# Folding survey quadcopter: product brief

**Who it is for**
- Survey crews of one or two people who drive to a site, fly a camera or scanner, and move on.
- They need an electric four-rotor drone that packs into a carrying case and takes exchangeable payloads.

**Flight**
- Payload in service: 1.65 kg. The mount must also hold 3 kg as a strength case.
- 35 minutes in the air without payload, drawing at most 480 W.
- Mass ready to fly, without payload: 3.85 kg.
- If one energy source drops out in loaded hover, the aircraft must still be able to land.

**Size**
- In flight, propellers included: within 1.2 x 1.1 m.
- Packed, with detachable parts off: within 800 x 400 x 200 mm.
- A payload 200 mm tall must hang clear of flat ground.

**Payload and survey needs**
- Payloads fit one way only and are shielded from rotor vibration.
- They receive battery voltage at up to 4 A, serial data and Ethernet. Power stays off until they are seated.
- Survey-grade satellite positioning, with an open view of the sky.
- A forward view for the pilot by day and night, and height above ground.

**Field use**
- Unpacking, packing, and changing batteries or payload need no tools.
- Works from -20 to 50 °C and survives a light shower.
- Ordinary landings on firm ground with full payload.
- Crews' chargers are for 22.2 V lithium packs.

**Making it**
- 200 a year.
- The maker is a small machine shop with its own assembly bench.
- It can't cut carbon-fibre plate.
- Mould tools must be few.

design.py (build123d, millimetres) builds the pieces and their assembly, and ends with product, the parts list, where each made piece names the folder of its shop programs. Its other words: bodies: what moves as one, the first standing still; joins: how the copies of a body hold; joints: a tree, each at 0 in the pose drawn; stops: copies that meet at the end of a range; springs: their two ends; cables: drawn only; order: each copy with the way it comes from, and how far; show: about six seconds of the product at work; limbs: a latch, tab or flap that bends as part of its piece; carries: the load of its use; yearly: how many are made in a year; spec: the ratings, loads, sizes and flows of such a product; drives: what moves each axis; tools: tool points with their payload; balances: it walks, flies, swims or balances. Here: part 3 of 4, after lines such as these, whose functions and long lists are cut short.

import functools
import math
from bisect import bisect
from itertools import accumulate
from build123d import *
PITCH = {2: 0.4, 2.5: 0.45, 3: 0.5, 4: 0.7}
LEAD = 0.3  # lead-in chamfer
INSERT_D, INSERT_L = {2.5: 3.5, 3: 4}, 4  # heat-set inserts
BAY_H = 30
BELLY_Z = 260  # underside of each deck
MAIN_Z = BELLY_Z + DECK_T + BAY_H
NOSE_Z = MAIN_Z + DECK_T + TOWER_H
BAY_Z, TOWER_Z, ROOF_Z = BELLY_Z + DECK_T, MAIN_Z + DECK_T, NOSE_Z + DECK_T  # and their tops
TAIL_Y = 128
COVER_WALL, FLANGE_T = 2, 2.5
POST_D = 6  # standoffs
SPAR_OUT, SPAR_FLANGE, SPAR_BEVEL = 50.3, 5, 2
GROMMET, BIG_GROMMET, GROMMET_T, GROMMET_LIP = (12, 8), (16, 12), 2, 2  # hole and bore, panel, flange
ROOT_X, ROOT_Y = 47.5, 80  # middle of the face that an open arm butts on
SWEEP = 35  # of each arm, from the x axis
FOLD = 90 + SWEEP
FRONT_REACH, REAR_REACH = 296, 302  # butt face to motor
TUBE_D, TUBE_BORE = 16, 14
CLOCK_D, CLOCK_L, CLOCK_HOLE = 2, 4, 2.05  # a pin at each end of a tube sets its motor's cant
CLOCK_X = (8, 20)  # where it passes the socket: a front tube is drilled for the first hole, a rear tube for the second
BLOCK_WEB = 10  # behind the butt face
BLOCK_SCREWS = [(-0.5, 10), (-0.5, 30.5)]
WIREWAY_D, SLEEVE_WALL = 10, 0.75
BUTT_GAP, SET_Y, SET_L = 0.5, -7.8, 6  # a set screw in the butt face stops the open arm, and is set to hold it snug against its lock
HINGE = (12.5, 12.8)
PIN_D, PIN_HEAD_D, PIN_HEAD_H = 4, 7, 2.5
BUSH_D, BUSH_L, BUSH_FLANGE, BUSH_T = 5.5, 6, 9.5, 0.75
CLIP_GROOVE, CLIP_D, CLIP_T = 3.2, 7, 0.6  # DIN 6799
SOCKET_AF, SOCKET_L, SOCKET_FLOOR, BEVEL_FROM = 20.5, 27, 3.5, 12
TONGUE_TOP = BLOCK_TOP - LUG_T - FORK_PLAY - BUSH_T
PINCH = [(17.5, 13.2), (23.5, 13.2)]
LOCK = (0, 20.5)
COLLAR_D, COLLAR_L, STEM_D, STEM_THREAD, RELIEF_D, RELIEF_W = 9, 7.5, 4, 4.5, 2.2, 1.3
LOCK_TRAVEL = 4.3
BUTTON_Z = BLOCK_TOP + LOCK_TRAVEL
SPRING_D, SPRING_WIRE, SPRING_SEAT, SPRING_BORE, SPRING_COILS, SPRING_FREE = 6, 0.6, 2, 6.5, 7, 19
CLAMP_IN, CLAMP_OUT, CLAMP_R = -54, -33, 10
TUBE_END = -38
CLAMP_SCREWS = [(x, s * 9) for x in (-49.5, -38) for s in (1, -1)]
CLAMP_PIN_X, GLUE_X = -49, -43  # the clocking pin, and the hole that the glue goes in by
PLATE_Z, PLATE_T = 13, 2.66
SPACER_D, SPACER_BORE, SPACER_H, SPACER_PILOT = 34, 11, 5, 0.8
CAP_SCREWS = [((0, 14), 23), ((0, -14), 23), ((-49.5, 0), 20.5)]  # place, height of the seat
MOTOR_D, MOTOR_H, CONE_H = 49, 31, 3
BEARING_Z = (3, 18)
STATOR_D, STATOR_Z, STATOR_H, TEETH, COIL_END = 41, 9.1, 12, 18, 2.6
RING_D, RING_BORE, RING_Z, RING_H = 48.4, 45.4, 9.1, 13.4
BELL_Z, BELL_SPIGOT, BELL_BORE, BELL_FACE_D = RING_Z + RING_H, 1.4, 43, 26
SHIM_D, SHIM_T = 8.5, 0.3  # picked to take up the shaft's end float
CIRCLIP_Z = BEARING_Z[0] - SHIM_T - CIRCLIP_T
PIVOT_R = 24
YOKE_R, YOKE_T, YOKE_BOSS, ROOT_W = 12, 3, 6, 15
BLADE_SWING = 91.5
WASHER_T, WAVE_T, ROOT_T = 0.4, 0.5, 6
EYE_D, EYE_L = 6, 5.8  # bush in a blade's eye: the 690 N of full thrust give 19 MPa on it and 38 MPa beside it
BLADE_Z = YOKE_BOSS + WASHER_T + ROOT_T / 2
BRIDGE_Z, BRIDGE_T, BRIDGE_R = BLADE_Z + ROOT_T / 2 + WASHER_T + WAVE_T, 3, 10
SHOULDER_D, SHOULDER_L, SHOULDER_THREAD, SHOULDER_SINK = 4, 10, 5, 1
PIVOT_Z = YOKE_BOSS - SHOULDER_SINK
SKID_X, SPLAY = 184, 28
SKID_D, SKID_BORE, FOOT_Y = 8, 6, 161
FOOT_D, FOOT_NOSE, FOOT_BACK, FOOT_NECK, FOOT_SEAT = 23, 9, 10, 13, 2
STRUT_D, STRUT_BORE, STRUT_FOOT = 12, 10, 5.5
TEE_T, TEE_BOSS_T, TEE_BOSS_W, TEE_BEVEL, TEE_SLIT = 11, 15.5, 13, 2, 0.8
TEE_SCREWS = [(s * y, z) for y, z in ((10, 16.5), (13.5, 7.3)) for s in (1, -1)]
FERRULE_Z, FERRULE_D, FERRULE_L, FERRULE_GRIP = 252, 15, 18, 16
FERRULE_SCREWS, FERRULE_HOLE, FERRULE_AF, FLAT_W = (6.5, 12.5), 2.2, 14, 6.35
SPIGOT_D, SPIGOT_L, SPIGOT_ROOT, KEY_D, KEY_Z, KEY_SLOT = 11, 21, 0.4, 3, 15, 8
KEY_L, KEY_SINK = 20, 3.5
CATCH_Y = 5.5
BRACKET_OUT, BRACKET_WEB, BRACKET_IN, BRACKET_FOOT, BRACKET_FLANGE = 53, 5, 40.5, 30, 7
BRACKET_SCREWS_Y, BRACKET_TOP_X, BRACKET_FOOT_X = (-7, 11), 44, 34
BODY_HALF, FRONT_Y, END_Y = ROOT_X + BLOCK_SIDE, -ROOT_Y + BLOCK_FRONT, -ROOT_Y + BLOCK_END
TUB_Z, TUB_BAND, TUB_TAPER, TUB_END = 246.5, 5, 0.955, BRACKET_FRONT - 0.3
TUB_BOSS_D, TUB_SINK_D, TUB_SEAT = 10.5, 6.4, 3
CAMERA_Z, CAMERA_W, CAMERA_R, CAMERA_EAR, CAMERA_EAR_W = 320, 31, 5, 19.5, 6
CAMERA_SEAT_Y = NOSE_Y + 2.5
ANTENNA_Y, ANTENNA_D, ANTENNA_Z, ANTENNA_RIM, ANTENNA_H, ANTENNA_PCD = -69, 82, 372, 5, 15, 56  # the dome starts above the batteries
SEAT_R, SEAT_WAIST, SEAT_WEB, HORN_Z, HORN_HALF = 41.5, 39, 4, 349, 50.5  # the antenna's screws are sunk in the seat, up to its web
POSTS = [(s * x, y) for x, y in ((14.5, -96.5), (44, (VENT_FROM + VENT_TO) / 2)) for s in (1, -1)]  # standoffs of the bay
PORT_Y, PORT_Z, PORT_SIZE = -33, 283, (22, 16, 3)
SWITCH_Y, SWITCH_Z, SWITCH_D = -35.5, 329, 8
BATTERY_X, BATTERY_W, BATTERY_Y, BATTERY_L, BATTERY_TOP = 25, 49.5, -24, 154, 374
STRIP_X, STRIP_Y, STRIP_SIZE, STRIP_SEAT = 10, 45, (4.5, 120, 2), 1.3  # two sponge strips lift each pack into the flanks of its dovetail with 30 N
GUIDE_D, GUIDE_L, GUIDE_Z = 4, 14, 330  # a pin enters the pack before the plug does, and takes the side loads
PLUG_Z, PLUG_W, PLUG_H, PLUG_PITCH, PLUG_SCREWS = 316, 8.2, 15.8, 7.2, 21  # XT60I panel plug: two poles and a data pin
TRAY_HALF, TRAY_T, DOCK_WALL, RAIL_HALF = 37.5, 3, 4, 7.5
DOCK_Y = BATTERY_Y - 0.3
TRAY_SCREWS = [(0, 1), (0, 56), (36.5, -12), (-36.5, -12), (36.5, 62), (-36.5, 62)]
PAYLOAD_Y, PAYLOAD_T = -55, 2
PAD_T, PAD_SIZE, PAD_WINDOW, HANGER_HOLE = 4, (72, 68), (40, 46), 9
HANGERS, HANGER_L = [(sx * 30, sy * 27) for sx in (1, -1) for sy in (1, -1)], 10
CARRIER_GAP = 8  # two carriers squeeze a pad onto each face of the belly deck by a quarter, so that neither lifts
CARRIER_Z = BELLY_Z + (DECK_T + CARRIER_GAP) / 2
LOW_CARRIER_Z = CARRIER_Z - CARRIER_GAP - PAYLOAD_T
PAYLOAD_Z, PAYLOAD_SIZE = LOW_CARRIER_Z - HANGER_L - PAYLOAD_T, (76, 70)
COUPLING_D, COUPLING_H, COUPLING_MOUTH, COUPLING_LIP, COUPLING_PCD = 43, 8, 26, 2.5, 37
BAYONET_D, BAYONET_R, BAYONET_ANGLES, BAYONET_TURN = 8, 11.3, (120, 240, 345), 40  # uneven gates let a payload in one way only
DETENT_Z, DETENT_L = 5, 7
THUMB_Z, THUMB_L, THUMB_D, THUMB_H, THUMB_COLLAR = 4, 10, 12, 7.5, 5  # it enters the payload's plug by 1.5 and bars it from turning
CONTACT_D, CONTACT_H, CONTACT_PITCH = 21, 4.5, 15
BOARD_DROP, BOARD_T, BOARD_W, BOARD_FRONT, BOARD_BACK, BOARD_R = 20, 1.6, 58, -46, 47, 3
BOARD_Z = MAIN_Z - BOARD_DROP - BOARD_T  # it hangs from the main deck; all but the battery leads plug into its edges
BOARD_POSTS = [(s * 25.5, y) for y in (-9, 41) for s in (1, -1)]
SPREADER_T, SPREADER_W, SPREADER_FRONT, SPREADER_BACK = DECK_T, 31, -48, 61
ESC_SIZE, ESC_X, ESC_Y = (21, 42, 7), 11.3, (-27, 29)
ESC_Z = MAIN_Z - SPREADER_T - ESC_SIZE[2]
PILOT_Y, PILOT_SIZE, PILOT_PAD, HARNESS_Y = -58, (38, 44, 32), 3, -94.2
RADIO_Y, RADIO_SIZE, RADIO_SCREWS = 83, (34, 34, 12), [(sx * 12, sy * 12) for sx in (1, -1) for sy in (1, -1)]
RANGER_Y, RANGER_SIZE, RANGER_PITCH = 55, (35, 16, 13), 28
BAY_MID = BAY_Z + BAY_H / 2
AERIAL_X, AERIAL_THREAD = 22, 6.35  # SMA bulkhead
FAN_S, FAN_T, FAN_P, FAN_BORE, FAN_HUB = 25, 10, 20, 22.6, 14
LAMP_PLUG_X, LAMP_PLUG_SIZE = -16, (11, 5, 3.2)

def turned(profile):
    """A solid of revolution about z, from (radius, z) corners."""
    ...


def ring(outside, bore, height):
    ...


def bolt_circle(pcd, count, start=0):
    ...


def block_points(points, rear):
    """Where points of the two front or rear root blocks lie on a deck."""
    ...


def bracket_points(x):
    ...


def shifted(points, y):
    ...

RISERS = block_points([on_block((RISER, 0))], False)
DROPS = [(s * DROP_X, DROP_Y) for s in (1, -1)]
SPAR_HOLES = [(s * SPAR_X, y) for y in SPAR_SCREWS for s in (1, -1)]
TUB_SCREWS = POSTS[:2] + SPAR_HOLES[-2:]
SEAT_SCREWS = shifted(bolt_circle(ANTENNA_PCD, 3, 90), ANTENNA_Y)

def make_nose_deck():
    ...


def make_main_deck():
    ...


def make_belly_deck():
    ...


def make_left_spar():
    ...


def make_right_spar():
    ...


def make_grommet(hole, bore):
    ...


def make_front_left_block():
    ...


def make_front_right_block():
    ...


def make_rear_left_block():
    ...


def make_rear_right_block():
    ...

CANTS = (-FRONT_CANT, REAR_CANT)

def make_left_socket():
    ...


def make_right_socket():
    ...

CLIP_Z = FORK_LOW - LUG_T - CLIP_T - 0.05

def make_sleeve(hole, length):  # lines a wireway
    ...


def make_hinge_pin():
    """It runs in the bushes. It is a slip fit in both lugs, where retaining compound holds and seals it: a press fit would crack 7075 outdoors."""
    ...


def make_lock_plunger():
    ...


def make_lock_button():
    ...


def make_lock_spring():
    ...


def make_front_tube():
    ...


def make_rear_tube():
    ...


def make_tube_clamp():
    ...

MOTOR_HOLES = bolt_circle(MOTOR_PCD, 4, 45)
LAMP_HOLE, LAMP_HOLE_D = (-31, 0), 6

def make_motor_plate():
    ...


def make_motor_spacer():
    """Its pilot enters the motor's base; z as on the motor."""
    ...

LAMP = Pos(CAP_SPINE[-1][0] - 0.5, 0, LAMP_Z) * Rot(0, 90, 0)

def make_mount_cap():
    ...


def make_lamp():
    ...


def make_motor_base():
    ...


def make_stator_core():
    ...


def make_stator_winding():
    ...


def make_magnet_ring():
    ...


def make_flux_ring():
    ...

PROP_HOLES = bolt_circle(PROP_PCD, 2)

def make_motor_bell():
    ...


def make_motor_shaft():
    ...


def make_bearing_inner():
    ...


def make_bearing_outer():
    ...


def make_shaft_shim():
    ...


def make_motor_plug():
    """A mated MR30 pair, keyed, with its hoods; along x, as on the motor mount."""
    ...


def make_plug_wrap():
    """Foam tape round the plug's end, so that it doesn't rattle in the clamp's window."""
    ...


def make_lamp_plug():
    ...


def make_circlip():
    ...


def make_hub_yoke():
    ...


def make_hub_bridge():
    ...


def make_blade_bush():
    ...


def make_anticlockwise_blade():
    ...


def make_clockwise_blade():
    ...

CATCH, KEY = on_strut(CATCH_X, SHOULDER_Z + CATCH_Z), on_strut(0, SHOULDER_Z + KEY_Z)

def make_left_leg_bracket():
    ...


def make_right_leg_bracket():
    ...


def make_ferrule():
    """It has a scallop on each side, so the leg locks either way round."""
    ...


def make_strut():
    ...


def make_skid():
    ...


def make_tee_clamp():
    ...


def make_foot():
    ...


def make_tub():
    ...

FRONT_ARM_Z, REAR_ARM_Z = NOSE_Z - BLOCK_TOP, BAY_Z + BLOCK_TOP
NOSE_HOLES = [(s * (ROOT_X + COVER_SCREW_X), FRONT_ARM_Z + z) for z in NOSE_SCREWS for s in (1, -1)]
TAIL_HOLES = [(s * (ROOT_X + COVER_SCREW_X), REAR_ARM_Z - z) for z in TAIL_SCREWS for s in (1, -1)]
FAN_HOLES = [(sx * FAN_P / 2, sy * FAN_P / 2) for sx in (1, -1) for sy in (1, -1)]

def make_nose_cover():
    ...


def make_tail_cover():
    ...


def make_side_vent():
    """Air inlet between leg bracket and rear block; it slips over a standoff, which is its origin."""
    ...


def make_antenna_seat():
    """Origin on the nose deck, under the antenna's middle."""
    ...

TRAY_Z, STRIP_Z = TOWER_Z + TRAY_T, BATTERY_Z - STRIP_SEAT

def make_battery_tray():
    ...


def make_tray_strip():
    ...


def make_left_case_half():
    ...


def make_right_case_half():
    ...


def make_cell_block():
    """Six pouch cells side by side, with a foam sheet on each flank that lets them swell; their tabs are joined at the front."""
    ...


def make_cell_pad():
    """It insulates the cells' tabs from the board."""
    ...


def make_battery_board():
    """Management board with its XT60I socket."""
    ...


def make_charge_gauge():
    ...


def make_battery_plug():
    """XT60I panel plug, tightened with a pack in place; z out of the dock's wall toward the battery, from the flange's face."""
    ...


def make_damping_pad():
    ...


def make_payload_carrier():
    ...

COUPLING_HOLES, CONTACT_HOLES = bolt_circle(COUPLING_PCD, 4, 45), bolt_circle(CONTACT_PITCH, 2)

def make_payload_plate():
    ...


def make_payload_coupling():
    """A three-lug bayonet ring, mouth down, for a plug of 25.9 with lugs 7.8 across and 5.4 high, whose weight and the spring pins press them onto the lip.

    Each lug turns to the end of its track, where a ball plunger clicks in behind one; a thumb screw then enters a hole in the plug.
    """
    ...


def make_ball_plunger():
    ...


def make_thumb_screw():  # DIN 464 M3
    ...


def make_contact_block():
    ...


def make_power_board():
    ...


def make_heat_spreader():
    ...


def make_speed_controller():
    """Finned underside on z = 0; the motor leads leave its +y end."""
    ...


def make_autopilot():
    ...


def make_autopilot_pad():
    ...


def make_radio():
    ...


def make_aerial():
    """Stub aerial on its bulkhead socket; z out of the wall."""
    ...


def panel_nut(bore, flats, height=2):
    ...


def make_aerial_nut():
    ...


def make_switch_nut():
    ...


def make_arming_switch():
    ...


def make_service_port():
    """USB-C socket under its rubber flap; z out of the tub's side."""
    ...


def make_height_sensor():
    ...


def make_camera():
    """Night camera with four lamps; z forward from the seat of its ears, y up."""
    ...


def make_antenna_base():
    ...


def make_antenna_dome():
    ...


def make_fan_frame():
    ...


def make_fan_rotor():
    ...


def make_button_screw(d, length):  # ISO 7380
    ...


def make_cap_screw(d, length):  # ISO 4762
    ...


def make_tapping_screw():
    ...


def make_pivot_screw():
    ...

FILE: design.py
def make_set_screw():  # ISO 4026 M3
    with BuildPart() as body:
        add(turned([(0, -SET_L), (1.15, -SET_L), (1.5, 0.35 - SET_L), (1.5, 0), (0, 0)]))
        with BuildSketch():
            RegularPolygon(0.75, 6, major_radius=False)
        extrude(amount=-2, mode=Mode.SUBTRACT)
    return body.part


def make_nut(d):  # ISO 4032
    return panel_nut(d, *{2: (4, 1.6), 2.5: (5, 2)}[d])


def make_bush():
    return turned([(PIN_D / 2, BUSH_T - BUSH_L), (BUSH_D / 2 - LEAD, BUSH_T - BUSH_L), (BUSH_D / 2, BUSH_T - BUSH_L + 0.5), (BUSH_D / 2, 0),
                   (BUSH_FLANGE / 2, 0), (BUSH_FLANGE / 2, BUSH_T), (PIN_D / 2, BUSH_T)])


def make_e_clip():
    with BuildPart() as clip:
        with BuildSketch():
            Circle(CLIP_D / 2)
            Circle(CLIP_GROOVE / 2, mode=Mode.SUBTRACT)
            Polygon((0, -0.4 * CLIP_GROOVE), (CLIP_D, -0.6 * CLIP_GROOVE), (CLIP_D, 0.6 * CLIP_GROOVE), (0, 0.4 * CLIP_GROOVE), align=None, mode=Mode.SUBTRACT)
        extrude(amount=CLIP_T)
    return clip.part


def make_dowel(d, length):  # ISO 2338
    r, lead = d / 2, d / 10
    return turned([(0, 0), (r - lead, 0), (r, lead), (r, length - lead), (r - lead, length), (0, length)])


def make_washer(thickness):  # M4, acetal or wave
    return ring(9, 4.3, thickness)


def make_standoff(length):
    return ring(POST_D, 3, length)


def make_carrier_spacer():
    return ring(POST_D, 3.2, CARRIER_GAP)


def make_insert(d):
    return turned([(d / 2, 0), (INSERT_D[d] / 2, 0), (INSERT_D[d] / 2, -INSERT_L), (d / 2, -INSERT_L)])


# ======================================================================== where everything sits
CORNERS = ["front left", "front right", "rear left", "rear right"]
SIDES = ["left", "right"]
HAND, REAR = (1, -1, 1, -1), (False, False, True, True)
SPIN = (-1, 1, 1, -1)  # anticlockwise seen from above is +1
PARKED = (25, -29, -29, 38)  # each propeller's angle to the x axis
SWUNG = (-4, 4, 0, 0, -3, 3, 6, -6)
OVER = Rot(180, 0, 0)

BLOCKS = [Pos(h * ROOT_X, ROOT_Y if r else -ROOT_Y, REAR_ARM_Z if r else FRONT_ARM_Z) * Rot(180 * r, 0, 0) * Rot(0, 0, 90 - 90 * h) for h, r in zip(HAND, REAR)]
ARMS = [at * Rot(0, 0, -h * SWEEP) for at, h in zip(BLOCKS, HAND)]
TUBES = [at * Rot(h * CANTS[r], 0, 0) for at, h, r in zip(ARMS, HAND, REAR)]
HEADS = [at * Pos(REAR_REACH if r else FRONT_REACH, 0, 0) for at, r in zip(TUBES, REAR)]
MOTORS = [at * Pos(0, 0, PLATE_Z - SPACER_H) * OVER for at in HEADS]
TURNED = [(a if r else -a) - h * SWEEP for a, h, r in zip(PARKED, HAND, REAR)]  # the same angle, from the arm
ROTORS = [at * Rot(0, 0, a) for at, a in zip(MOTORS, TURNED)]
HUBS = [at * Pos(0, 0, MOTOR_H) for at in ROTORS]
ROOTS = [at * Rot(0, 0, a) * Pos(PIVOT_R, 0, 0) for at in HUBS for a in (0, 180)]
BLADES = [at * Pos(0, 0, BLADE_Z) * Rot(0, 0, SWUNG[i]) * Rot(0 if REAR[i // 2] else 180, 0, 0) for i, at in enumerate(ROOTS)]
HINGES = [at * Pos(HINGE[0], h * HINGE[1], 0) for at, h in zip(BLOCKS, HAND)]
LEGS = [Rot(0, 0, a) * Pos(SKID_X, 0, FOOT_D / 2) * Rot(0, -SPLAY, 0) for a in (0, 180)]
LOCKS = [at * Pos(LOCK[0], h * LOCK[1], 0) for at, h in zip(BLOCKS, HAND)] + [Pos(s * CATCH[0], CATCH_Y, CATCH[1]) * Rot(-90, 0, 0) for s in (1, -1)]
PACKS = [Pos(s * BATTERY_X, 0, 0) for s in (1, -1)]
AFT, FORWARD = Rot(-90, 0, 0), Rot(90, 0, 0)  # turn a piece's z that way
PLUGS = [at * Pos(0, DOCK_Y - DOCK_WALL, PLUG_Z) * AFT * Rot(0, 0, 180) for at in PACKS]
FAN = Pos(0, TAIL_Y - COVER_WALL, BAY_MID) * FORWARD
CAMERA = Pos(0, CAMERA_SEAT_Y, CAMERA_Z) * FORWARD
SWITCH = Pos(-BRACKET_OUT, SWITCH_Y, SWITCH_Z) * Rot(0, -90, 0)
ESCS = [Pos(h * ESC_X, ESC_Y[r], ESC_Z) * Rot(0, 0, 0 if r else 180) for h, r in zip(HAND, REAR)]


def each(frames, *places):
    return [frame * place for frame in frames for place in places]


def on(points, z, turn=Rot()):
    return [Pos(x, y, z) * turn for x, y in points]


PLATE_TOP = PLATE_Z + PLATE_T
ALONG_TUBE = Pos(SOCKET_FLOOR, 0, 0) * Rot(0, 90, 0)
SLEEVES = [at * Pos(0, 0, FERRULE_Z) * Rot(0, 0, a) for at, a in zip(LEGS, (0, 180))]  # each leg's ferrule, with the screws' heads forward
PLACES = {
    "Belly deck": [Pos(0, 0, BELLY_Z)], "Main deck": [Pos(0, 0, MAIN_Z)], "Nose deck": [Pos(0, 0, NOSE_Z)],
    "Bay standoff": on(POSTS, BAY_Z),
    "Left spar": [Pos()], "Right spar": [Pos()],

    "Grommet": on(RISERS, MAIN_Z), "Battery grommet": on([*DROPS, (0, HARNESS_Y)], MAIN_Z),
    "Belly screw": on(block_points(BLOCK_SCREWS, True) + SPAR_HOLES[:-2] + POSTS[2:], BELLY_Z, OVER),
    "Main deck screw": on(block_points(BLOCK_SCREWS, True) + SPAR_HOLES[-2:] + POSTS, TOWER_Z),
    "Bracket foot screw": on(bracket_points(BRACKET_FOOT_X), BELLY_Z, OVER), "Bracket top screw": on(bracket_points(BRACKET_TOP_X), TOWER_Z),
    "Front block screw": on(block_points(BLOCK_SCREWS, False), MAIN_Z - SPAR_FLANGE, OVER),
    "Nose deck screw": on(block_points(BLOCK_SCREWS, False), ROOF_Z),
    **{f"{c.capitalize()} block": [at] for c, at in zip(CORNERS, BLOCKS)},
    "Left socket": ARMS[::2], "Right socket": ARMS[1::2],
    "Hinge bush": each(HINGES, Pos(0, 0, TONGUE_TOP), Pos(0, 0, -SOCKET_AF / 2) * OVER),
    "Block sleeve": each(ARMS, Rot(0, -90, 0)), "Socket sleeve": each(ARMS, Pos(BUTT_GAP, 0, 0) * Rot(0, 90, 0)),
    "Stop screw": [at * Pos(BUTT_GAP, h * SET_Y, 0) * Rot(0, 90, 0) for at, h in zip(ARMS, HAND)],
    "Hinge pin": HINGES, "Hinge clip": [at * Pos(0, 0, CLIP_Z) * Rot(0, 0, 180) for at in HINGES],
    "Lock plunger": LOCKS, "Lock spring": each(LOCKS, Pos(0, 0, SPRING_SEAT)), "Lock button": each(LOCKS, Pos(0, 0, BUTTON_Z)),
    "Pinch screw": [at * Pos(x, h * y, TONGUE_TOP) for at, h in zip(ARMS, HAND) for x, y in PINCH],
    "Front tube": each(TUBES[:2], ALONG_TUBE), "Rear tube": each(TUBES[2:], ALONG_TUBE),
    "Socket pin": [at * Pos(CLOCK_X[r], 0, -SOCKET_AF / 2) for at, r in zip(TUBES, REAR)], "Clamp pin": each(HEADS, Pos(CLAMP_PIN_X, 0, -CLAMP_R)),
    "Tube clamp": HEADS, "Motor plate": each(HEADS, Pos(0, 0, PLATE_Z)), "Plate screw": each(HEADS, *on(CLAMP_SCREWS, PLATE_TOP)),
    "Plate sleeve": each(HEADS, Pos(*LAMP_HOLE, PLATE_Z)), "Motor plug": HEADS, "Lamp plug": each(HEADS, Pos(LAMP_PLUG_X, 0, PLATE_TOP)),
    "Plug wrap": HEADS, "Motor spacer": MOTORS, "Motor screw": each(HEADS, *on(MOTOR_HOLES, PLATE_TOP)),
    "Mount cap": HEADS, "Lamp": each(HEADS, LAMP),
    "Cap screw": each(HEADS, *[Pos(*at, z) for at, z in CAP_SCREWS[:2]]), "Cap end screw": each(HEADS, Pos(*CAP_SCREWS[2][0], CAP_SCREWS[2][1])),
    "Motor base": MOTORS, "Stator core": each(MOTORS, Pos(0, 0, STATOR_Z)), "Stator winding": each(MOTORS, Pos(0, 0, STATOR_Z)),
    "Bearing outer ring": each(MOTORS, *[Pos(0, 0, z) for z in BEARING_Z]), "Bearing inner ring": each(MOTORS, *[Pos(0, 0, z) for z in BEARING_Z]),
    "Motor bell": ROTORS, "Motor shaft": ROTORS, "Flux ring": each(ROTORS, Pos(0, 0, RING_Z)), "Magnet ring": each(ROTORS, Pos(0, 0, BELL_Z - BELL_SPIGOT)),
    "Shaft shim": each(ROTORS, Pos(0, 0, BEARING_Z[0] - SHIM_T)), "Shaft circlip": each(ROTORS, Pos(0, 0, CIRCLIP_Z)),
    "Hub yoke": HUBS, "Hub screw": each(HUBS, *on(PROP_HOLES, YOKE_T)), "Hub bridge": each(HUBS, Pos(0, 0, BRIDGE_Z)),
    "Blade washer": each(ROOTS, Pos(0, 0, YOKE_BOSS), Pos(0, 0, BLADE_Z + ROOT_T / 2)),
    "Blade bush": each(ROOTS, Pos(0, 0, BLADE_Z)), "Wave washer": each(ROOTS, Pos(0, 0, BRIDGE_Z - WAVE_T)), "Pivot screw": each(ROOTS, Pos(0, 0, PIVOT_Z)),
    "Anticlockwise blade": [at for i, at in enumerate(BLADES) if SPIN[i // 2] > 0], "Clockwise blade": [at for i, at in enumerate(BLADES) if SPIN[i // 2] < 0],
    "Left leg bracket": [Pos()], "Right leg bracket": [Pos()], "Key pin": [Pos(s * KEY[0], -KEY_L / 2, KEY[1]) * AFT for s in (1, -1)],
    "Ferrule": SLEEVES, "Ferrule screw": each(SLEEVES, *[Pos(0, -FERRULE_AF / 2, z) * FORWARD for z in FERRULE_SCREWS]),
    "Ferrule nut": each(SLEEVES, *[Pos(0, FERRULE_AF / 2, z) * AFT for z in FERRULE_SCREWS]),
    "Strut": each(LEGS, Pos(0, 0, STRUT_FOOT)), "Tee clamp": LEGS, "Tee screw": each(LEGS, *[Pos(TEE_T / 2, y, z) * Rot(0, 90, 0) for y, z in TEE_SCREWS]),
    "Skid": each(LEGS, Pos(0, -FOOT_Y - FOOT_SEAT, 0) * AFT), "Foot": each(LEGS, Pos(0, FOOT_Y, 0) * AFT, Pos(0, -FOOT_Y, 0) * FORWARD),
    "Tub": [Pos()], "Tub front screw": on(TUB_SCREWS[:2], TUB_Z, OVER), "Tub side screw": on(TUB_SCREWS[2:], BELLY_Z - TUB_SEAT, OVER),
    "Service port": [Pos(BODY_HALF, PORT_Y, PORT_Z) * Rot(0, 90, 0)],
    "Nose cover": [Pos()], "Nose screw": [Pos(x, FRONT_Y - FLANGE_T, z) * FORWARD for x, z in NOSE_HOLES],
    "Camera": [CAMERA], "Camera screw": each([CAMERA], *on(bolt_circle(2 * CAMERA_EAR, 2), 1.6)),
    "Tail cover": [Pos()], "Tail screw": [Pos(x, FLANGE_T - FRONT_Y, z) * AFT for x, z in TAIL_HOLES],
    "Side vent": [Pos(*POSTS[2], BAY_Z), Pos(*POSTS[3], BAY_Z) * Rot(0, 0, 180)],
    "Fan frame": [FAN], "Fan rotor": [FAN], "Fan screw": each([FAN], *on(FAN_HOLES, -COVER_WALL, OVER)), "Fan nut": each([FAN], *on(FAN_HOLES, FAN_T)),
    "Aerial": [Pos(s * AERIAL_X, TAIL_Y, BAY_MID) * AFT for s in (1, -1)],
    "Aerial nut": [Pos(s * AERIAL_X, TAIL_Y - COVER_WALL, BAY_MID) * FORWARD * Rot(0, 0, 30) for s in (1, -1)],
    "Antenna seat": [Pos(0, ANTENNA_Y, ROOF_Z)], "Antenna base": [Pos(0, ANTENNA_Y, ANTENNA_Z)], "Antenna dome": [Pos(0, ANTENNA_Y, ANTENNA_Z)],
    "Antenna screw": on(shifted(bolt_circle(ANTENNA_PCD, 3, -90), ANTENNA_Y), ANTENNA_Z - SEAT_WEB, OVER),
    "Seat insert": on(SEAT_SCREWS, ROOF_Z, OVER), "Seat screw": on(SEAT_SCREWS, NOSE_Z, OVER),
    "Battery tray": [Pos()], "Tray insert": on(TRAY_SCREWS, TOWER_Z, OVER),
    "Spreader screw": on(TRAY_SCREWS[:2], MAIN_Z - SPREADER_T, OVER), "Tray screw": on(TRAY_SCREWS[2:], MAIN_Z, OVER),
    "Battery plug": PLUGS, "Plug insert": each(PLUGS, *on(bolt_circle(PLUG_SCREWS, 2), 0, OVER)), "Plug screw": each(PLUGS, *on(bolt_circle(PLUG_SCREWS, 2), -3, OVER)),
    "Guide pin": each(PACKS, Pos(0, DOCK_Y - DOCK_WALL, GUIDE_Z) * AFT), "Tray strip": each(PACKS, *on([(s * STRIP_X, STRIP_Y) for s in (1, -1)], STRIP_Z)),
    "Arming switch": [SWITCH], "Switch nut": [SWITCH * Pos(0, 0, -COVER_WALL) * OVER * Rot(0, 0, 30)],
    "Left case half": PACKS, "Right case half": PACKS, "Cell block": PACKS, "Cell pad": PACKS, "Battery board": PACKS, "Charge gauge": PACKS,
    "Damping pad": [Pos(0, PAYLOAD_Y, z) for z in (BAY_Z, BELLY_Z - PAD_T)], "Payload carrier": [Pos(0, PAYLOAD_Y, z) for z in (CARRIER_Z, LOW_CARRIER_Z)],
    "Payload plate": [Pos(0, PAYLOAD_Y, PAYLOAD_Z)], "Carrier spacer": on(shifted(HANGERS, PAYLOAD_Y), CARRIER_Z - CARRIER_GAP),
    "Hanger": on(shifted(HANGERS, PAYLOAD_Y), PAYLOAD_Z + PAYLOAD_T),
    "Carrier screw": on(shifted(HANGERS, PAYLOAD_Y), CARRIER_Z + PAYLOAD_T), "Hanger screw": on(shifted(HANGERS, PAYLOAD_Y), PAYLOAD_Z, OVER),
    "Payload coupling": [Pos(0, PAYLOAD_Y, PAYLOAD_Z - COUPLING_H)], "Contact block": [Pos(0, PAYLOAD_Y, PAYLOAD_Z)],
    "Ball plunger": [Pos(0, PAYLOAD_Y - BAYONET_R - BAYONET_D / 2 - DETENT_L, PAYLOAD_Z - COUPLING_H + DETENT_Z) * FORWARD],
    "Thumb screw": [Pos(0, PAYLOAD_Y + COUPLING_D / 2, PAYLOAD_Z - COUPLING_H + THUMB_Z) * AFT],
    "Coupling screw": on(shifted(COUPLING_HOLES + CONTACT_HOLES, PAYLOAD_Y), PAYLOAD_Z + PAYLOAD_T),
    "Power board": [Pos(0, 0, BOARD_Z)], "Board standoff": on(BOARD_POSTS, BOARD_Z + BOARD_T),
    "Board screw": on(BOARD_POSTS, BOARD_Z, OVER), "Board top screw": on(BOARD_POSTS, TOWER_Z),
    "Heat spreader": [Pos(0, 0, MAIN_Z - SPREADER_T)], "Speed controller": ESCS,
    "Autopilot pad": [Pos(0, PILOT_Y, TOWER_Z)], "Autopilot": [Pos(0, PILOT_Y, TOWER_Z + PILOT_PAD)],
    "Radio": [Pos(0, RADIO_Y, BAY_Z)], "Radio screw": on(shifted(RADIO_SCREWS, RADIO_Y), BELLY_Z, OVER),
    "Height sensor": [Pos(0, RANGER_Y, BELLY_Z)], "Sensor screw": on(shifted(bolt_circle(RANGER_PITCH, 2), RANGER_Y), BAY_Z),
}


def placed(name, piece):
    return [at * piece for at in PLACES[name]]


if __name__ == "__main__":
    assembly = Compound(children=[
        *placed("Belly deck", make_belly_deck()),  # Belly deck
        *placed("Main deck", make_main_deck()),  # Main deck
        *placed("Nose deck", make_nose_deck()),  # Nose deck
        *placed("Bay standoff", make_standoff(BAY_H)),  # Bay standoff
        *placed("Left spar", make_left_spar()),  # Left spar
        *placed("Right spar", make_right_spar()),  # Right spar
        *placed("Grommet", make_grommet(*GROMMET)),  # Grommet
        *placed("Battery grommet", make_grommet(*BIG_GROMMET)),  # Battery grommet
        *placed("Belly screw", make_button_screw(3, 8)),  # Belly screw
        *placed("Main deck screw", make_button_screw(3, 8)),  # Main deck screw
        *placed("Bracket foot screw", make_button_screw(3, 8)),  # Bracket foot screw
        *placed("Bracket top screw", make_button_screw(3, 8)),  # Bracket top screw
        *placed("Front block screw", make_button_screw(3, 12)),  # Front block screw
        *placed("Nose deck screw", make_button_screw(3, 8)),  # Nose deck screw
        *placed("Front left block", make_front_left_block()),  # Front left block
        *placed("Front right block", make_front_right_block()),  # Front right block
        *placed("Rear left block", make_rear_left_block()),  # Rear left block
        *placed("Rear right block", make_rear_right_block()),  # Rear right block
        *placed("Left socket", make_left_socket()),  # Left socket
        *placed("Right socket", make_right_socket()),  # Right socket
        *placed("Hinge bush", make_bush()),  # Hinge bush
        *placed("Block sleeve", make_sleeve(WIREWAY_D, BLOCK_WEB + 1)),  # Block sleeve
        *placed("Socket sleeve", make_sleeve(WIREWAY_D, SOCKET_FLOOR - BUTT_GAP)),  # Socket sleeve
        *placed("Stop screw", make_set_screw()),  # Stop screw
        *placed("Hinge pin", make_hinge_pin()),  # Hinge pin
        *placed("Hinge clip", make_e_clip()),  # Hinge clip
        *placed("Lock plunger", make_lock_plunger()),  # Lock plunger
        *placed("Lock spring", make_lock_spring()),  # Lock spring
        *placed("Lock button", make_lock_button()),  # Lock button
        *placed("Pinch screw", make_cap_screw(3, 16)),  # Pinch screw
        *placed("Front tube", make_front_tube()),  # Front tube
        *placed("Rear tube", make_rear_tube()),  # Rear tube
        *placed("Socket pin", make_dowel(CLOCK_D, CLOCK_L)),  # Socket pin
        *placed("Clamp pin", make_dowel(CLOCK_D, CLOCK_L)),  # Clamp pin
        *placed("Tube clamp", make_tube_clamp()),  # Tube clamp
        *placed("Motor plate", make_motor_plate()),  # Motor plate
        *placed("Plate screw", make_button_screw(2.5, 8)),  # Plate screw
        *placed("Plate sleeve", make_sleeve(LAMP_HOLE_D, PLATE_T)),  # Plate sleeve
        *placed("Motor plug", make_motor_plug()),  # Motor plug
        *placed("Plug wrap", make_plug_wrap()),  # Plug wrap
        *placed("Motor spacer", make_motor_spacer()),  # Motor spacer
        *placed("Motor screw", make_button_screw(3, 12)),  # Motor screw
        *placed("Mount cap", make_mount_cap()),  # Mount cap
        *placed("Lamp", make_lamp()),  # Lamp
        *placed("Lamp plug", make_lamp_plug()),  # Lamp plug
        *placed("Cap screw", make_button_screw(2.5, 14)),  # Cap screw
        *placed("Cap end screw", make_button_screw(2.5, 12)),  # Cap end screw
        *placed("Motor base", make_motor_base()),  # Motor base
        *placed("Stator core", make_stator_core()),  # Stator core
        *placed("Stator winding", make_stator_winding()),  # Stator winding
        *placed("Bearing outer ring", make_bearing_outer()),  # Bearing outer ring
        *placed("Bearing inner ring", make_bearing_inner()),  # Bearing inner ring
        *placed("Motor bell", make_motor_bell()),  # Motor bell
        *placed("Motor shaft", make_motor_shaft()),  # Motor shaft
        *placed("Flux ring", make_flux_ring()),  # Flux ring
        *placed("Magnet ring", make_magnet_ring()),  # Magnet ring
        *placed("Shaft shim", make_shaft_shim()),  # Shaft shim
        *placed("Shaft circlip", make_circlip()),  # Shaft circlip
        *placed("Hub yoke", make_hub_yoke()),  # Hub yoke
        *placed("Hub screw", make_button_screw(3, 8)),  # Hub screw
        *placed("Hub bridge", make_hub_bridge()),  # Hub bridge
        *placed("Blade washer", make_washer(WASHER_T)),  # Blade washer
        *placed("Wave washer", make_washer(WAVE_T)),  # Wave washer
        *placed("Pivot screw", make_pivot_screw()),  # Pivot screw
        *placed("Anticlockwise blade", make_anticlockwise_blade()),  # Anticlockwise blade
        *placed("Clockwise blade", make_clockwise_blade()),  # Clockwise blade
        *placed("Blade bush", make_blade_bush()),  # Blade bush
        *placed("Left leg bracket", make_left_leg_bracket()),  # Left leg bracket
        *placed("Right leg bracket", make_right_leg_bracket()),  # Right leg bracket
        *placed("Key pin", make_dowel(KEY_D, KEY_L)),  # Key pin
        *placed("Ferrule", make_ferrule()),  # Ferrule
        *placed("Ferrule screw", make_cap_screw(2, 16)),  # Ferrule screw
        *placed("Ferrule nut", make_nut(2)),  # Ferrule nut
        *placed("Strut", make_strut()),  # Strut
        *placed("Tee clamp", make_tee_clamp()),  # Tee clamp
        *placed("Tee screw", make_cap_screw(2.5, 12)),  # Tee screw
        *placed("Skid", make_skid()),  # Skid
        *placed("Foot", make_foot()),  # Foot
        *placed("Tub", make_tub()),  # Tub
        *placed("Tub front screw", make_button_screw(3, 20)),  # Tub front screw
        *placed("Tub side screw", make_button_screw(3, 10)),  # Tub side screw
        *placed("Service port", make_service_port()),  # Service port
        *placed("Nose cover", make_nose_cover()),  # Nose cover
        *placed("Nose screw", make_button_screw(2.5, 8)),  # Nose screw
        *placed("Camera", make_camera()),  # Camera
        *placed("Camera screw", make_tapping_screw()),  # Camera screw
        *placed("Tail cover", make_tail_cover()),  # Tail cover
        *placed("Tail screw", make_button_screw(2.5, 8)),  # Tail screw
        *placed("Side vent", make_side_vent()),  # Side vent
        *placed("Fan frame", make_fan_frame()),  # Fan frame
        *placed("Fan rotor", make_fan_rotor()),  # Fan rotor
        *placed("Fan screw", make_button_screw(2.5, 16)),  # Fan screw
        *placed("Fan nut", make_nut(2.5)),  # Fan nut
        *placed("Aerial", make_aerial()),  # Aerial
        *placed("Aerial nut", make_aerial_nut()),  # Aerial nut
        *placed("Antenna seat", make_antenna_seat()),  # Antenna seat
        *placed("Antenna base", make_antenna_base()),  # Antenna base
        *placed("Antenna dome", make_antenna_dome()),  # Antenna dome
        *placed("Antenna screw", make_button_screw(3, 8)),  # Antenna screw
        *placed("Seat insert", make_insert(3)),  # Seat insert
        *placed("Seat screw", make_button_screw(3, 6)),  # Seat screw
        *placed("Battery tray", make_battery_tray()),  # Battery tray
        *placed("Tray insert", make_insert(3)),  # Tray insert
        *placed("Tray strip", make_tray_strip()),  # Tray strip
        *placed("Guide pin", make_dowel(GUIDE_D, GUIDE_L)),  # Guide pin
        *placed("Spreader screw", make_button_screw(3, 8)),  # Spreader screw
        *placed("Tray screw", make_button_screw(3, 6)),  # Tray screw
        *placed("Battery plug", make_battery_plug()),  # Battery plug
        *placed("Plug insert", make_insert(2.5)),  # Plug insert
        *placed("Plug screw", make_button_screw(2.5, 6)),  # Plug screw
        *placed("Arming switch", make_arming_switch()),  # Arming switch
        *placed("Switch nut", make_switch_nut()),  # Switch nut
        *placed("Left case half", make_left_case_half()),  # Left case half
        *placed("Right case half", make_right_case_half()),  # Right case half
        *placed("Cell block", make_cell_block()),  # Cell block
        *placed("Cell pad", make_cell_pad()),  # Cell pad
        *placed("Battery board", make_battery_board()),  # Battery board
        *placed("Charge gauge", make_charge_gauge()),  # Charge gauge
        *placed("Damping pad", make_damping_pad()),  # Damping pad
        *placed("Payload carrier", make_payload_carrier()),  # Payload carrier
        *placed("Carrier spacer", make_carrier_spacer()),  # Carrier spacer
        *placed("Payload plate", make_payload_plate()),  # Payload plate
        *placed("Hanger", make_standoff(HANGER_L)),  # Hanger
        *placed("Carrier screw", make_button_screw(3, 16)),  # Carrier screw
        *placed("Hanger screw", make_button_screw(3, 6)),  # Hanger screw
        *placed("Payload coupling", make_payload_coupling()),  # Payload coupling
        *placed("Contact block", make_contact_block()),  # Contact block
        *placed("Ball plunger", make_ball_plunger()),  # Ball plunger
        *placed("Thumb screw", make_thumb_screw()),  # Thumb screw
        *placed("Coupling screw", make_button_screw(2.5, 6)),  # Coupling screw
        *placed("Power board", make_power_board()),  # Power board
        *placed("Board standoff", make_standoff(BOARD_DROP)),  # Board standoff
        *placed("Board screw", make_button_screw(3, 6)),  # Board screw
        *placed("Board top screw", make_button_screw(3, 6)),  # Board top screw
        *placed("Heat spreader", make_heat_spreader()),  # Heat spreader
        *placed("Speed controller", make_speed_controller()),  # Speed controller
        *placed("Autopilot pad", make_autopilot_pad()),  # Autopilot pad
        *placed("Autopilot", make_autopilot()),  # Autopilot
        *placed("Radio", make_radio()),  # Radio
        *placed("Radio screw", make_button_screw(2.5, 6)),  # Radio screw
        *placed("Height sensor", make_height_sensor()),  # Height sensor
        *placed("Sensor screw", make_button_screw(2.5, 6)),  # Sensor screw
    ])


# ======================================================================== the product
def names(piece, k=0, of=1):
    """A piece's copies: all of them, or the k-th of so many equal shares."""
    share = len(PLACES[piece]) // of
    return [f"{piece}-{k * share + i + 1}" for i in range(share)]


def place_of(copy):
    piece, _, number = copy.rpartition("-")
    return PLACES[piece][int(number) - 1]


def point(frame, *at):
    return [round(v, 3) for v in (frame * Pos(*at)).position]


def way(frame, *along):
    return [round(v, 5) for v in ((frame * Pos(*along)).position - frame.position).normalized()]


def fit(copies, travel, *along):
    """A step that brings copies in against a direction of the first one's own axes, its z if none is given."""
    copies = names(copies) if isinstance(copies, str) else copies
    return {"put": copies, "from": way(place_of(copies[0]), *(along or (0, 0, 1))), "travel": travel}


def bring(group, travel, frame, *along):
    return {"put": [f"@{group}"], "from": way(frame, *along), "travel": travel}


def built(group, first, *steps):
    return {"group": group, "steps": [{"put": [first]}, *steps]}


def made(material, finish):
    return {"material": material, "finish": finish}


def bought(name, material, finish, grams, *threads):
    return {"bought": name, "material": material, "finish": finish, "grams": grams, **({"threads": list(threads)} if threads else {})}


def thread(d, start, end, male=False, pitch=None):
    return {"male": male, "d": d, "pitch": pitch or PITCH[d], "from": list(start), "to": list(end)}


def standoff(length):
    return bought(f"aluminium round spacer M3 x {length}, threaded, outside 6", "aluminium", "plain aluminium", round(0.06 * length, 2), thread(3, (0, 0, 0), (0, 0, length)))


def sleeve(hole, length):
    return bought(f"polyurethane cable sleeve for a {hole} mm hole, {length:.2g} long, with rounded mouths", "polyurethane", "black plastic", round(0.0026 * hole * length, 2))


def grommet(hole, bore, grams):
    return {**bought(f"rubber grommet for a {hole} mm hole, {hole} x {bore}, {GROMMET_T} mm panel", "rubber", "black rubber", grams), "flexible": True}


def carbon_tube(outside, bore, length):
    """Its ends and holes are sealed with epoxy, which keeps the carbon off the aluminium."""
    return bought(f"roll-wrapped carbon fibre tube {outside} x {bore}, ground to h9, cut to {length:g}", "carbon fibre", "#26272a plastic",
                  round(1.55e-3 * math.pi / 4 * (outside**2 - bore**2) * length, 1))


ALLOY = "aluminium 6061-T6"
BRIGHT, BLACK = made(ALLOY, "natural anodised aluminium"), made(ALLOY, "black anodised")
HIGH_TENSILE = {**BRIGHT, "material": "aluminium 7075-T6"}
LAMINATE, COVER = made("phenolic laminate", "#1d1e20 plastic"), made("ASA", "#2b2c2f plastic")
STAINLESS, HARDENED = made("stainless steel 303", "stainless steel"), made("stainless steel 420", "stainless steel")
MADE = {
    **dict.fromkeys(["Belly deck", "Main deck", "Nose deck", "Motor plate"], BLACK),
    **dict.fromkeys(["Payload carrier", "Payload plate"], LAMINATE),
    **dict.fromkeys(["Front left block", "Front right block", "Rear left block", "Rear right block", "Left socket", "Right socket", "Ferrule"], HIGH_TENSILE),
    **dict.fromkeys(["Lock button", "Tube clamp", "Motor base", "Motor bell", "Tee clamp", "Left spar", "Right spar"], BRIGHT),
    **dict.fromkeys(["Motor spacer", "Hub yoke", "Hub bridge", "Left leg bracket", "Right leg bracket", "Payload coupling"], BLACK),
    "Hinge pin": HARDENED, "Lock plunger": HARDENED, "Motor shaft": STAINLESS,
    **dict.fromkeys(["Mount cap", "Tub", "Nose cover", "Tail cover", "Side vent", "Antenna seat", "Battery tray"], COVER),
    # Blades are paired by weight within 0.1 g, and each bell and propeller is balanced before it is fitted
    **dict.fromkeys(["Anticlockwise blade", "Clockwise blade"], made("PA6-GF30", "#141416 plastic")),
    **dict.fromkeys(["Left case half", "Right case half"], made("PC-ABS V0", "#2f3033 plastic")),
    "Flux ring": made("free-cutting steel 11SMnPb30", "black paint"),
    "Lock spring": made("stainless steel 304", "stainless steel"),
    "Foot": made("rubber EPDM", "black rubber"),
    # 1.65 kg floats on the two pads at 42 Hz and rocks at 7; half a g sideways tilts it 1.1 degrees and moves their edge 0.7, within their squeeze
    "Damping pad": made("foam", "black foam"),  # self-adhesive silicone foam, 20 kPa at 25 %
    "Heat spreader": BLACK,
    "Power board": {"material": "FR4"},
}
MADE["Lock plunger"] = {**HARDENED, "threads": [thread(3, (0, 0, BUTTON_Z), (0, 0, BUTTON_Z + STEM_THREAD), True)]}
MADE["Lock button"] = {**BRIGHT, "threads": [thread(3, (0, 0, 0), (0, 0, STEM_THREAD + 0.6))]}
# Every screw that enters metal, and each lock's button, goes in with medium threadlocker; the thumb screw has a nylon patch
SCREWS = {
    "Belly screw": "ISO7380 M3x8", "Main deck screw": "ISO7380 M3x8", "Front block screw": "ISO7380 M3x12", "Nose deck screw": "ISO7380 M3x8",
    "Pinch screw": "ISO4762 M3x16", "Plate screw": "ISO7380 M2.5x8", "Motor screw": "ISO7380 M3x12", "Cap screw": "ISO7380 M2.5x14",
    "Cap end screw": "ISO7380 M2.5x12", "Hub screw": "ISO7380 M3x8", "Tee screw": "ISO4762 M2.5x12", "Tub front screw": "ISO7380 M3x20",
    "Tub side screw": "ISO7380 M3x10", "Nose screw": "ISO7380 M2.5x8", "Tail screw": "ISO7380 M2.5x8", "Fan screw": "ISO7380 M2.5x16",
    "Antenna screw": "ISO7380 M3x8", "Seat screw": "ISO7380 M3x6", "Spreader screw": "ISO7380 M3x8", "Tray screw": "ISO7380 M3x6", "Carrier screw": "ISO7380 M3x16",
    "Hanger screw": "ISO7380 M3x6", "Coupling screw": "ISO7380 M2.5x6", "Board screw": "ISO7380 M3x6", "Radio screw": "ISO7380 M2.5x6",
    "Sensor screw": "ISO7380 M2.5x6", "Board top screw": "ISO7380 M3x6", "Bracket foot screw": "ISO7380 M3x8", "Bracket top screw": "ISO7380 M3x8",
    "Plug screw": "ISO7380 M2.5x6", "Ferrule screw": "ISO4762 M2x16",
}
STATOR = "wound stator 41 x 12, 18 slots, 400 rpm/V, 15 A continuous and 25 A peak, for a brushless outrunner motor"
ANTENNA = "RTK satellite antenna 82 mm with receiver and compass, 5 V 0.5 W"
AXIAL_FAN = "axial fan 25 x 25 x 10 with brushless motor, 5 V 0.4 W, 4 m3/h"
BOUGHT = {
    **{name: {"bought": size, "finish": "stainless steel"} for name, size in SCREWS.items()},
    "Camera screw": {"bought": "TAPPING 2.2x6.5", "finish": "blackened steel"}, "Plug insert": {"bought": "INSERT M2.5x4"},
    "Fan nut": {"bought": "ISO4032 M2.5"}, **dict.fromkeys(["Tray insert", "Seat insert"], {"bought": "INSERT M3x4"}), "Hinge clip": {"bought": "DIN6799 3.2"},
    "Key pin": {"bought": "ISO2338 3x20"}, "Ferrule nut": {"bought": "ISO4032 M2"}, "Guide pin": {"bought": f"ISO2338 {GUIDE_D}x{GUIDE_L}"},
    **dict.fromkeys(["Socket pin", "Clamp pin"], {"bought": f"ISO2338 {CLOCK_D}x{CLOCK_L}", "finish": "stainless steel"}),
    "Stop screw": {"bought": f"ISO4026 M3x{SET_L}", "finish": "stainless steel"},
    "Thumb screw": bought(f"knurled thumb screw M3 x {THUMB_L}, with collar, head 12 x 7.5, nylon patch", "stainless steel", "stainless steel", 3.6,
                          thread(3, (0, 0, 0), (0, 0, -THUMB_L), True)),
    "Blade washer": bought("acetal shim washer 4.3 x 9 x 0.4", "acetal", "black plastic", 0.03),
    "Shaft shim": bought("bearing shim 6 x 8.5, 0.1 to 0.5 thick", "stainless steel", "stainless steel", 0.07),
    "Wave washer": {**bought("light wave spring washer 4.3 x 9 x 0.15, three waves, free 0.9, 45 N at 0.5", "spring steel", "blackened spring steel", 0.06), "flexible": True},
    "Bearing outer ring": {"bought": "BEARING 696"}, "Bearing inner ring": {"bought": "BEARING 696"},
    "Shaft circlip": {**bought("shaft circlip DIN 471 6 x 0.7, groove 5.7 x 0.8", "spring steel", "blackened spring steel", 0.14), "flexible": True},
    # 10 N m at a fold press each bush with 41 MPa, of the 140 that it bears
    "Hinge bush": bought("flanged wrapped plain bush 4 x 5.5 x 6, flange 9.5, bronze with PTFE lining", "bronze", "bronze", 0.8),
    "Blade bush": bought(f"sintered bronze plain bush {SHOULDER_D} x {EYE_D} x {EYE_L}", "sintered bronze", "bronze", 0.6),

    "Pivot screw": bought("low-head shoulder screw 4 x 10, M3, 12.9", "alloy steel 12.9", "blackened steel", 1.9, thread(3, (0, 0, 0), (0, 0, -SHOULDER_THREAD), True)),
    "Ball plunger": bought("ball plunger M4 x 7, slot, steel, 4 to 9 N", "steel", "stainless steel", 0.5, thread(4, (0, 0, 0), (0, 0, -DETENT_L), True)),
    "Bay standoff": standoff(BAY_H), "Board standoff": standoff(BOARD_DROP),
    "Hanger": bought(f"stainless steel round spacer M3 x {HANGER_L}, threaded, outside 6", "stainless steel", "stainless steel", 1.7, thread(3, (0, 0, 0), (0, 0, HANGER_L))),
    "Carrier spacer": bought(f"aluminium round spacer 6 x 3.2 x {CARRIER_GAP}, plain", "aluminium", "plain aluminium", 0.44),
    "Front tube": carbon_tube(TUBE_D, TUBE_BORE, FRONT_REACH + TUBE_END - SOCKET_FLOOR), "Rear tube": carbon_tube(TUBE_D, TUBE_BORE, REAR_REACH + TUBE_END - SOCKET_FLOOR),
    "Strut": carbon_tube(STRUT_D, STRUT_BORE, FERRULE_Z + FERRULE_GRIP - STRUT_FOOT), "Skid": carbon_tube(SKID_D, SKID_BORE, 2 * (FOOT_Y + FOOT_SEAT)),
    "Stator core": bought(STATOR, "silicon steel", "dark grey steel", 49), "Stator winding": bought(STATOR, "copper", "copper", 30),
    "Magnet ring": bought("NdFeB rotor magnet ring 45.3 x 41.6 x 12, 24 poles", "NdFeB", "nickel", 20),
    "Lamp": bought("LED position lamp 9 mm with resistor, 5 V 0.3 W", "polycarbonate", "white plastic", 1),
    "Cell block": bought("lithium-polymer cell block 6S1P, 22.2 V 6.8 Ah, 18 milliohm, 68 A continuous, with balance leads and thermistor", "lithium cells", "#b9bcc0 plastic", 625),
    "Battery board": bought("smart battery protection and balancing board 6S 50 A with 60 A fuse, shunt, soft start, switches that conduct both ways and XT60I socket",
                            "FR4", "green plastic", 26),
    "Charge gauge": bought("battery charge gauge with test button and four lamps", "polycarbonate", "#55575b plastic", 6),
    "Battery plug": bought("XT60I panel plug connector, right-angle, 60 A, with data pin", "PA6", "yellow plastic", 7),
    "Speed controller": bought("brushless speed controller 6S 40 A with current limit, finned, XT30 plug", "aluminium", "black anodised", 18),
    "Autopilot": bought("autopilot on its carrier, two inertial units and barometers, 5 V 2.5 W", "aluminium", "orange paint", 62),
    "Cell pad": bought("double-sided foam tape 3 mm", "foam", "grey foam", 0.7),
    "Block sleeve": sleeve(WIREWAY_D, BLOCK_WEB + 1), "Socket sleeve": sleeve(WIREWAY_D, SOCKET_FLOOR - BUTT_GAP), "Plate sleeve": sleeve(LAMP_HOLE_D, PLATE_T),
    "Grommet": grommet(*GROMMET, 1), "Battery grommet": grommet(*BIG_GROMMET, 1.3),
    "Plug wrap": bought("self-adhesive foam tape 1 x 4.5", "foam", "grey foam", 0.03),
    "Motor plug": bought("MR30 three-pole keyed connector pair, 15 A continuous and 30 A peak", "PA6", "yellow plastic", 3),
    "Lamp plug": bought("two-pole keyed wire-to-wire connector pair, 1.25 mm, 1 A", "PA6", "white plastic", 0.2),
    "Tray strip": bought("self-adhesive EPDM sponge strip 4.5 x 2 with a sliding film, cut to 120", "foam", "black foam", 0.2),
    "Autopilot pad": bought("double-sided foam tape 3 mm", "foam", "grey foam", 0.5),
    "Radio": bought("2.4 GHz data and video radio with a serial and two Ethernet ports, 5 V 3 W", "aluminium", "black anodised", 28, *[thread(2.5, (x, y, 0), (x, y, 5)) for x, y in RADIO_SCREWS]),
    "Aerial": bought("2.4 GHz stub aerial on SMA bulkhead socket", "brass", "black plastic", 7, thread(AERIAL_THREAD, (0, 0, 0), (0, 0, -8), True, 0.7)),
    "Aerial nut": bought("SMA panel nut 1/4-36", "brass", "brass", 0.4, thread(AERIAL_THREAD, (0, 0, 0), (0, 0, 2), False, 0.7)),
    "Arming switch": bought("panel push button 8 mm, momentary, 1 A", "aluminium", "black anodised", 3, thread(SWITCH_D, (0, 0, 0), (0, 0, -10), True, 0.75)),
    "Switch nut": bought("panel nut M8 x 0.75", "brass", "nickel", 0.6, thread(SWITCH_D, (0, 0, 0), (0, 0, 2), False, 0.75)),
    "Service port": bought("USB-C panel socket with rubber flap", "PA6", "black rubber", 3),
    "Height sensor": bought("laser rangefinder module 40 m, 5 V 0.5 W", "ABS", "black plastic", 8,
                            *[thread(2.5, (x, y, 0), (x, y, -5)) for x, y in bolt_circle(RANGER_PITCH, 2)]),
    "Camera": bought("navigation camera module with four infrared lamps, H.264 encoder and Ethernet, 5 V 1.5 W", "ABS", "#08080a plastic", 18),
    "Antenna base": bought(ANTENNA, "aluminium", "plain aluminium", 55, *[thread(3, (x, y, 0), (x, y, ANTENNA_RIM - 0.5)) for x, y in bolt_circle(ANTENNA_PCD, 3, -90)]),
    "Antenna dome": bought(ANTENNA, "ASA", "#2b2c2f plastic", 25),
    "Fan frame": bought(AXIAL_FAN, "pbt, glass-filled", "black plastic", 4), "Fan rotor": bought(AXIAL_FAN, "pbt, glass-filled", "dark grey plastic", 2.5),
    "Contact block": bought("spring contact connector block, 10 ways, 5 A", "PBT", "black plastic", 3, *[thread(2.5, (x, y, 0), (x, y, -CONTACT_H)) for x, y in CONTACT_HOLES]),
}

bodies, joins, joints, stops, springs, drives, limbs, cables, order = {"frame": ["Main deck-1"]}, [], [], [], [], [], [], [], []


def button_lock(name, k, housing):
    """Lists one of the six button locks, and gives the steps that fit it."""
    plunger, spring, button = (f"Lock {p}-{k + 1}" for p in ("plunger", "spring", "button"))
    bodies[name] = [plunger, button]
    joints.append({"name": name, "type": "slide", "on": "frame", "moves": name, "at": point(LOCKS[k], 0, 0, 0), "axis": way(LOCKS[k], 0, 0, -1), "range": [0, LOCK_TRAVEL]})
    stops.extend([{"joint": name, "at": 0, "between": [plunger, housing]}, {"joint": name, "at": LOCK_TRAVEL, "between": [button, housing]}])
    springs.append({"copy": spring, "from": ["frame", point(LOCKS[k], 0, 0, SPRING_SEAT)], "to": [name, point(LOCKS[k], 0, 0, BUTTON_Z)]})
    return [fit([plunger], 55, 0, 0, -1), fit([spring], 25), fit([button], 10)]


def stowed(k):
    """Rotor and blade angles for folding: the rear blades lie back over their arm, the front ones point outward."""
    c, toward = CORNERS[k], 180 - 12 * HAND[k] if REAR[k] else 0
    return {f"{c} rotor": (toward - 90 - TURNED[k] + 180) % 360 - 180, f"{c} blade 1": 90 - SWUNG[2 * k], f"{c} blade 2": -90 - SWUNG[2 * k + 1],
            f"{c} lock": LOCK_TRAVEL}


# ---- Arms, motors and propellers
for k, c in enumerate(CORNERS):
    own = lambda piece: names(piece, k, 4)
    one = lambda piece: own(piece)[0]
    block, knuckle, tube = f"{c.capitalize()} block-1", f"{SIDES[k % 2].capitalize()} socket-{k // 2 + 1}", f"{'Rear' if REAR[k] else 'Front'} tube-{k % 2 + 1}"
    blades = names("Anticlockwise blade" if SPIN[k] > 0 else "Clockwise blade", k // 2, 2)
    bodies[f"{c} arm"] = [knuckle, tube] + [n for p in ("Hinge bush", "Socket sleeve", "Pinch screw", "Socket pin", "Tube clamp", "Clamp pin", "Motor plug", "Plug wrap",
                                                        "Motor plate", "Plate sleeve", "Plate screw", "Motor spacer", "Motor screw", "Mount cap", "Lamp", "Lamp plug", "Cap screw",
                                                        "Cap end screw", "Motor base", "Stator core", "Stator winding", "Bearing outer ring") for n in own(p)]
    bodies[f"{c} rotor"] = [n for p in ("Motor bell", "Motor shaft", "Flux ring", "Magnet ring", "Bearing inner ring", "Shaft shim", "Shaft circlip",
                                        "Hub yoke", "Hub screw", "Hub bridge", "Blade washer", "Wave washer", "Pivot screw") for n in own(p)]
    joins += [[tube, knuckle, "clamp"], [tube, one("Tube clamp"), "glue"], [one("Lamp"), one("Mount cap"), "glue"], [one("Stator core"), one("Motor base"), "glue"],
              [one("Motor shaft"), one("Motor bell"), "press"], [one("Flux ring"), one("Motor bell"), "glue"], [one("Magnet ring"), one("Flux ring"), "glue"],
              [one("Shaft circlip"), one("Motor shaft"), "snap"], [one("Hinge clip"), one("Hinge pin"), "snap"],
              [one("Hinge pin"), block, "glue"], [one("Block sleeve"), block, "glue"], [one("Socket sleeve"), knuckle, "glue"],
              [one("Plate sleeve"), one("Motor plate"), "glue"], [one("Plug wrap"), one("Tube clamp"), "press"], [one("Motor plug"), one("Plug wrap"), "glue"],
              [one("Socket pin"), knuckle, "glue"], [one("Clamp pin"), one("Tube clamp"), "glue"], [one("Lamp plug"), one("Motor plate"), "glue"],
              *[[n, vane, "press"] for n, vane in zip(own("Blade bush"), blades)],
              *[[n, knuckle, "press"] for n in own("Hinge bush")],  # lightly, sealed with retaining compound
              *[[n, one("Motor base"), "press"] for n in own("Bearing outer ring")],  # lightly, with retaining compound, each against its shoulder
              *[[n, one("Motor shaft"), "press"] for n in own("Bearing inner ring")]]  # a push fit, between the bell's nose and the circlip
    first = stowed(k) if REAR[k] else {**stowed(k + 2), f"{CORNERS[k + 2]} fold": FOLD, **stowed(k)}
    joints += [{"name": f"{c} fold", "type": "hinge", "on": "frame", "moves": f"{c} arm", "at": point(HINGES[k], 0, 0, 0), "axis": way(HINGES[k], 0, 0, HAND[k]),
                "range": [0, FOLD], "after": first, "holds_by": [f"Lock plunger-{k + 1}", knuckle]},
               {"name": f"{c} rotor", "type": "hinge", "on": f"{c} arm", "moves": f"{c} rotor", "at": point(MOTORS[k], 0, 0, STATOR_Z), "axis": way(MOTORS[k], 0, 0, 1)}]
    stops += [{"joint": f"{c} fold", "at": angle, "between": [knuckle, other]} for angle, other in ((0, one("Stop screw")), (FOLD, block))]
    # The propeller lifts 15 N, its share of the loaded aircraft, at 4000 rpm and 0.33 N m; it takes the peak torque, 25 A, at 5400 rpm and then lifts 27 N
    # At 400 rpm/V the rated 15 A give 0.36 N m, and a shear of 11 kPa in the air gap
    drives.append({"joint": f"{c} rotor", "by": [one("Stator core"), one("Magnet ring")], "rated": 0.36, "peak": 0.6, "speed": 7000 * 6})
    for i, vane in enumerate(blades):
        name, root = f"{c} blade {i + 1}", ROOTS[2 * k + i]
        bodies[name], ends = [vane, own("Blade bush")[i]], [s * BLADE_SWING - SWUNG[2 * k + i] for s in (-1, 1)]
        joints.append({"name": name, "type": "hinge", "on": f"{c} rotor", "moves": name, "at": point(root, 0, 0, BLADE_Z), "axis": way(root, 0, 0, 1),
                       "range": ends, "holds_by": [own("Blade washer")[2 * i + 1], vane]})
        stops += [{"joint": name, "at": angle, "between": [vane, one("Hub yoke")]} for angle in ends]
        order.append(built(name, vane, fit(bodies[name][1:], 8)))
    low, high = zip(own("Bearing outer ring"), own("Bearing inner ring"))
    order += [
        built(f"{c} bell", one("Motor bell"), fit(own("Motor shaft"), 35), fit(own("Flux ring"), 10, 0, 0, -1), fit(own("Magnet ring"), 25, 0, 0, -1)),
        # The lower bearing goes in after the bell: a tubular anvil backs the upper inner ring through its empty seat while the shaft is pushed in.
        # A flat punch then bears on both rings of the lower one, with the base in a collet and the shaft's head backed, so that no force passes the balls.
        built(f"{c} motor", one("Motor base"), fit(list(high), 10), fit(own("Stator core") + own("Stator winding"), 20), bring(f"{c} bell", 30, MOTORS[k], 0, 0, 1),
              fit(list(low), 12, 0, 0, -1), fit(own("Shaft shim"), 8, 0, 0, -1), fit(own("Shaft circlip"), 8, 0, 0, -1)),
        built(f"{c} plug", one("Motor plug"), fit(own("Plug wrap"), 8, 1, 0, 0)),
        built(f"{c} cap", one("Mount cap"), fit(own("Lamp"), 12)),
        built(f"{c} arm", knuckle, *[fit([n], 10) for n in own("Hinge bush")], fit(own("Socket sleeve"), 30), fit([tube], 30), fit(own("Socket pin"), 8, 0, 0, -1),
              fit(own("Pinch screw"), 20), fit(own("Tube clamp"), 25, 1, 0, 0), fit(own("Clamp pin"), 8, 0, 0, -1),
              fit(own("Motor plate"), 10), fit(own("Plate sleeve"), 8), fit(own("Plate screw"), 12), bring(f"{c} plug", 30, HEADS[k], 1, 0, 0),
              fit(own("Motor spacer"), 10), bring(f"{c} motor", 25, MOTORS[k], 0, 0, 1), fit(own("Motor screw"), 16), fit(own("Lamp plug"), 8),
              bring(f"{c} cap", 12, HEADS[k], 0, 0, 1), fit(own("Cap screw") + own("Cap end screw"), 20)),
        built(f"{c} arm and block", block, fit(own("Block sleeve"), 20, 0, 0, -1), fit(own("Stop screw"), 10), *button_lock(f"{c} lock", k, block),
              bring(f"{c} arm", 35, ARMS[k], 1, 0, 0), fit(own("Hinge pin"), 35), fit(own("Hinge clip"), 10, -1, 0, 0)),
    ]
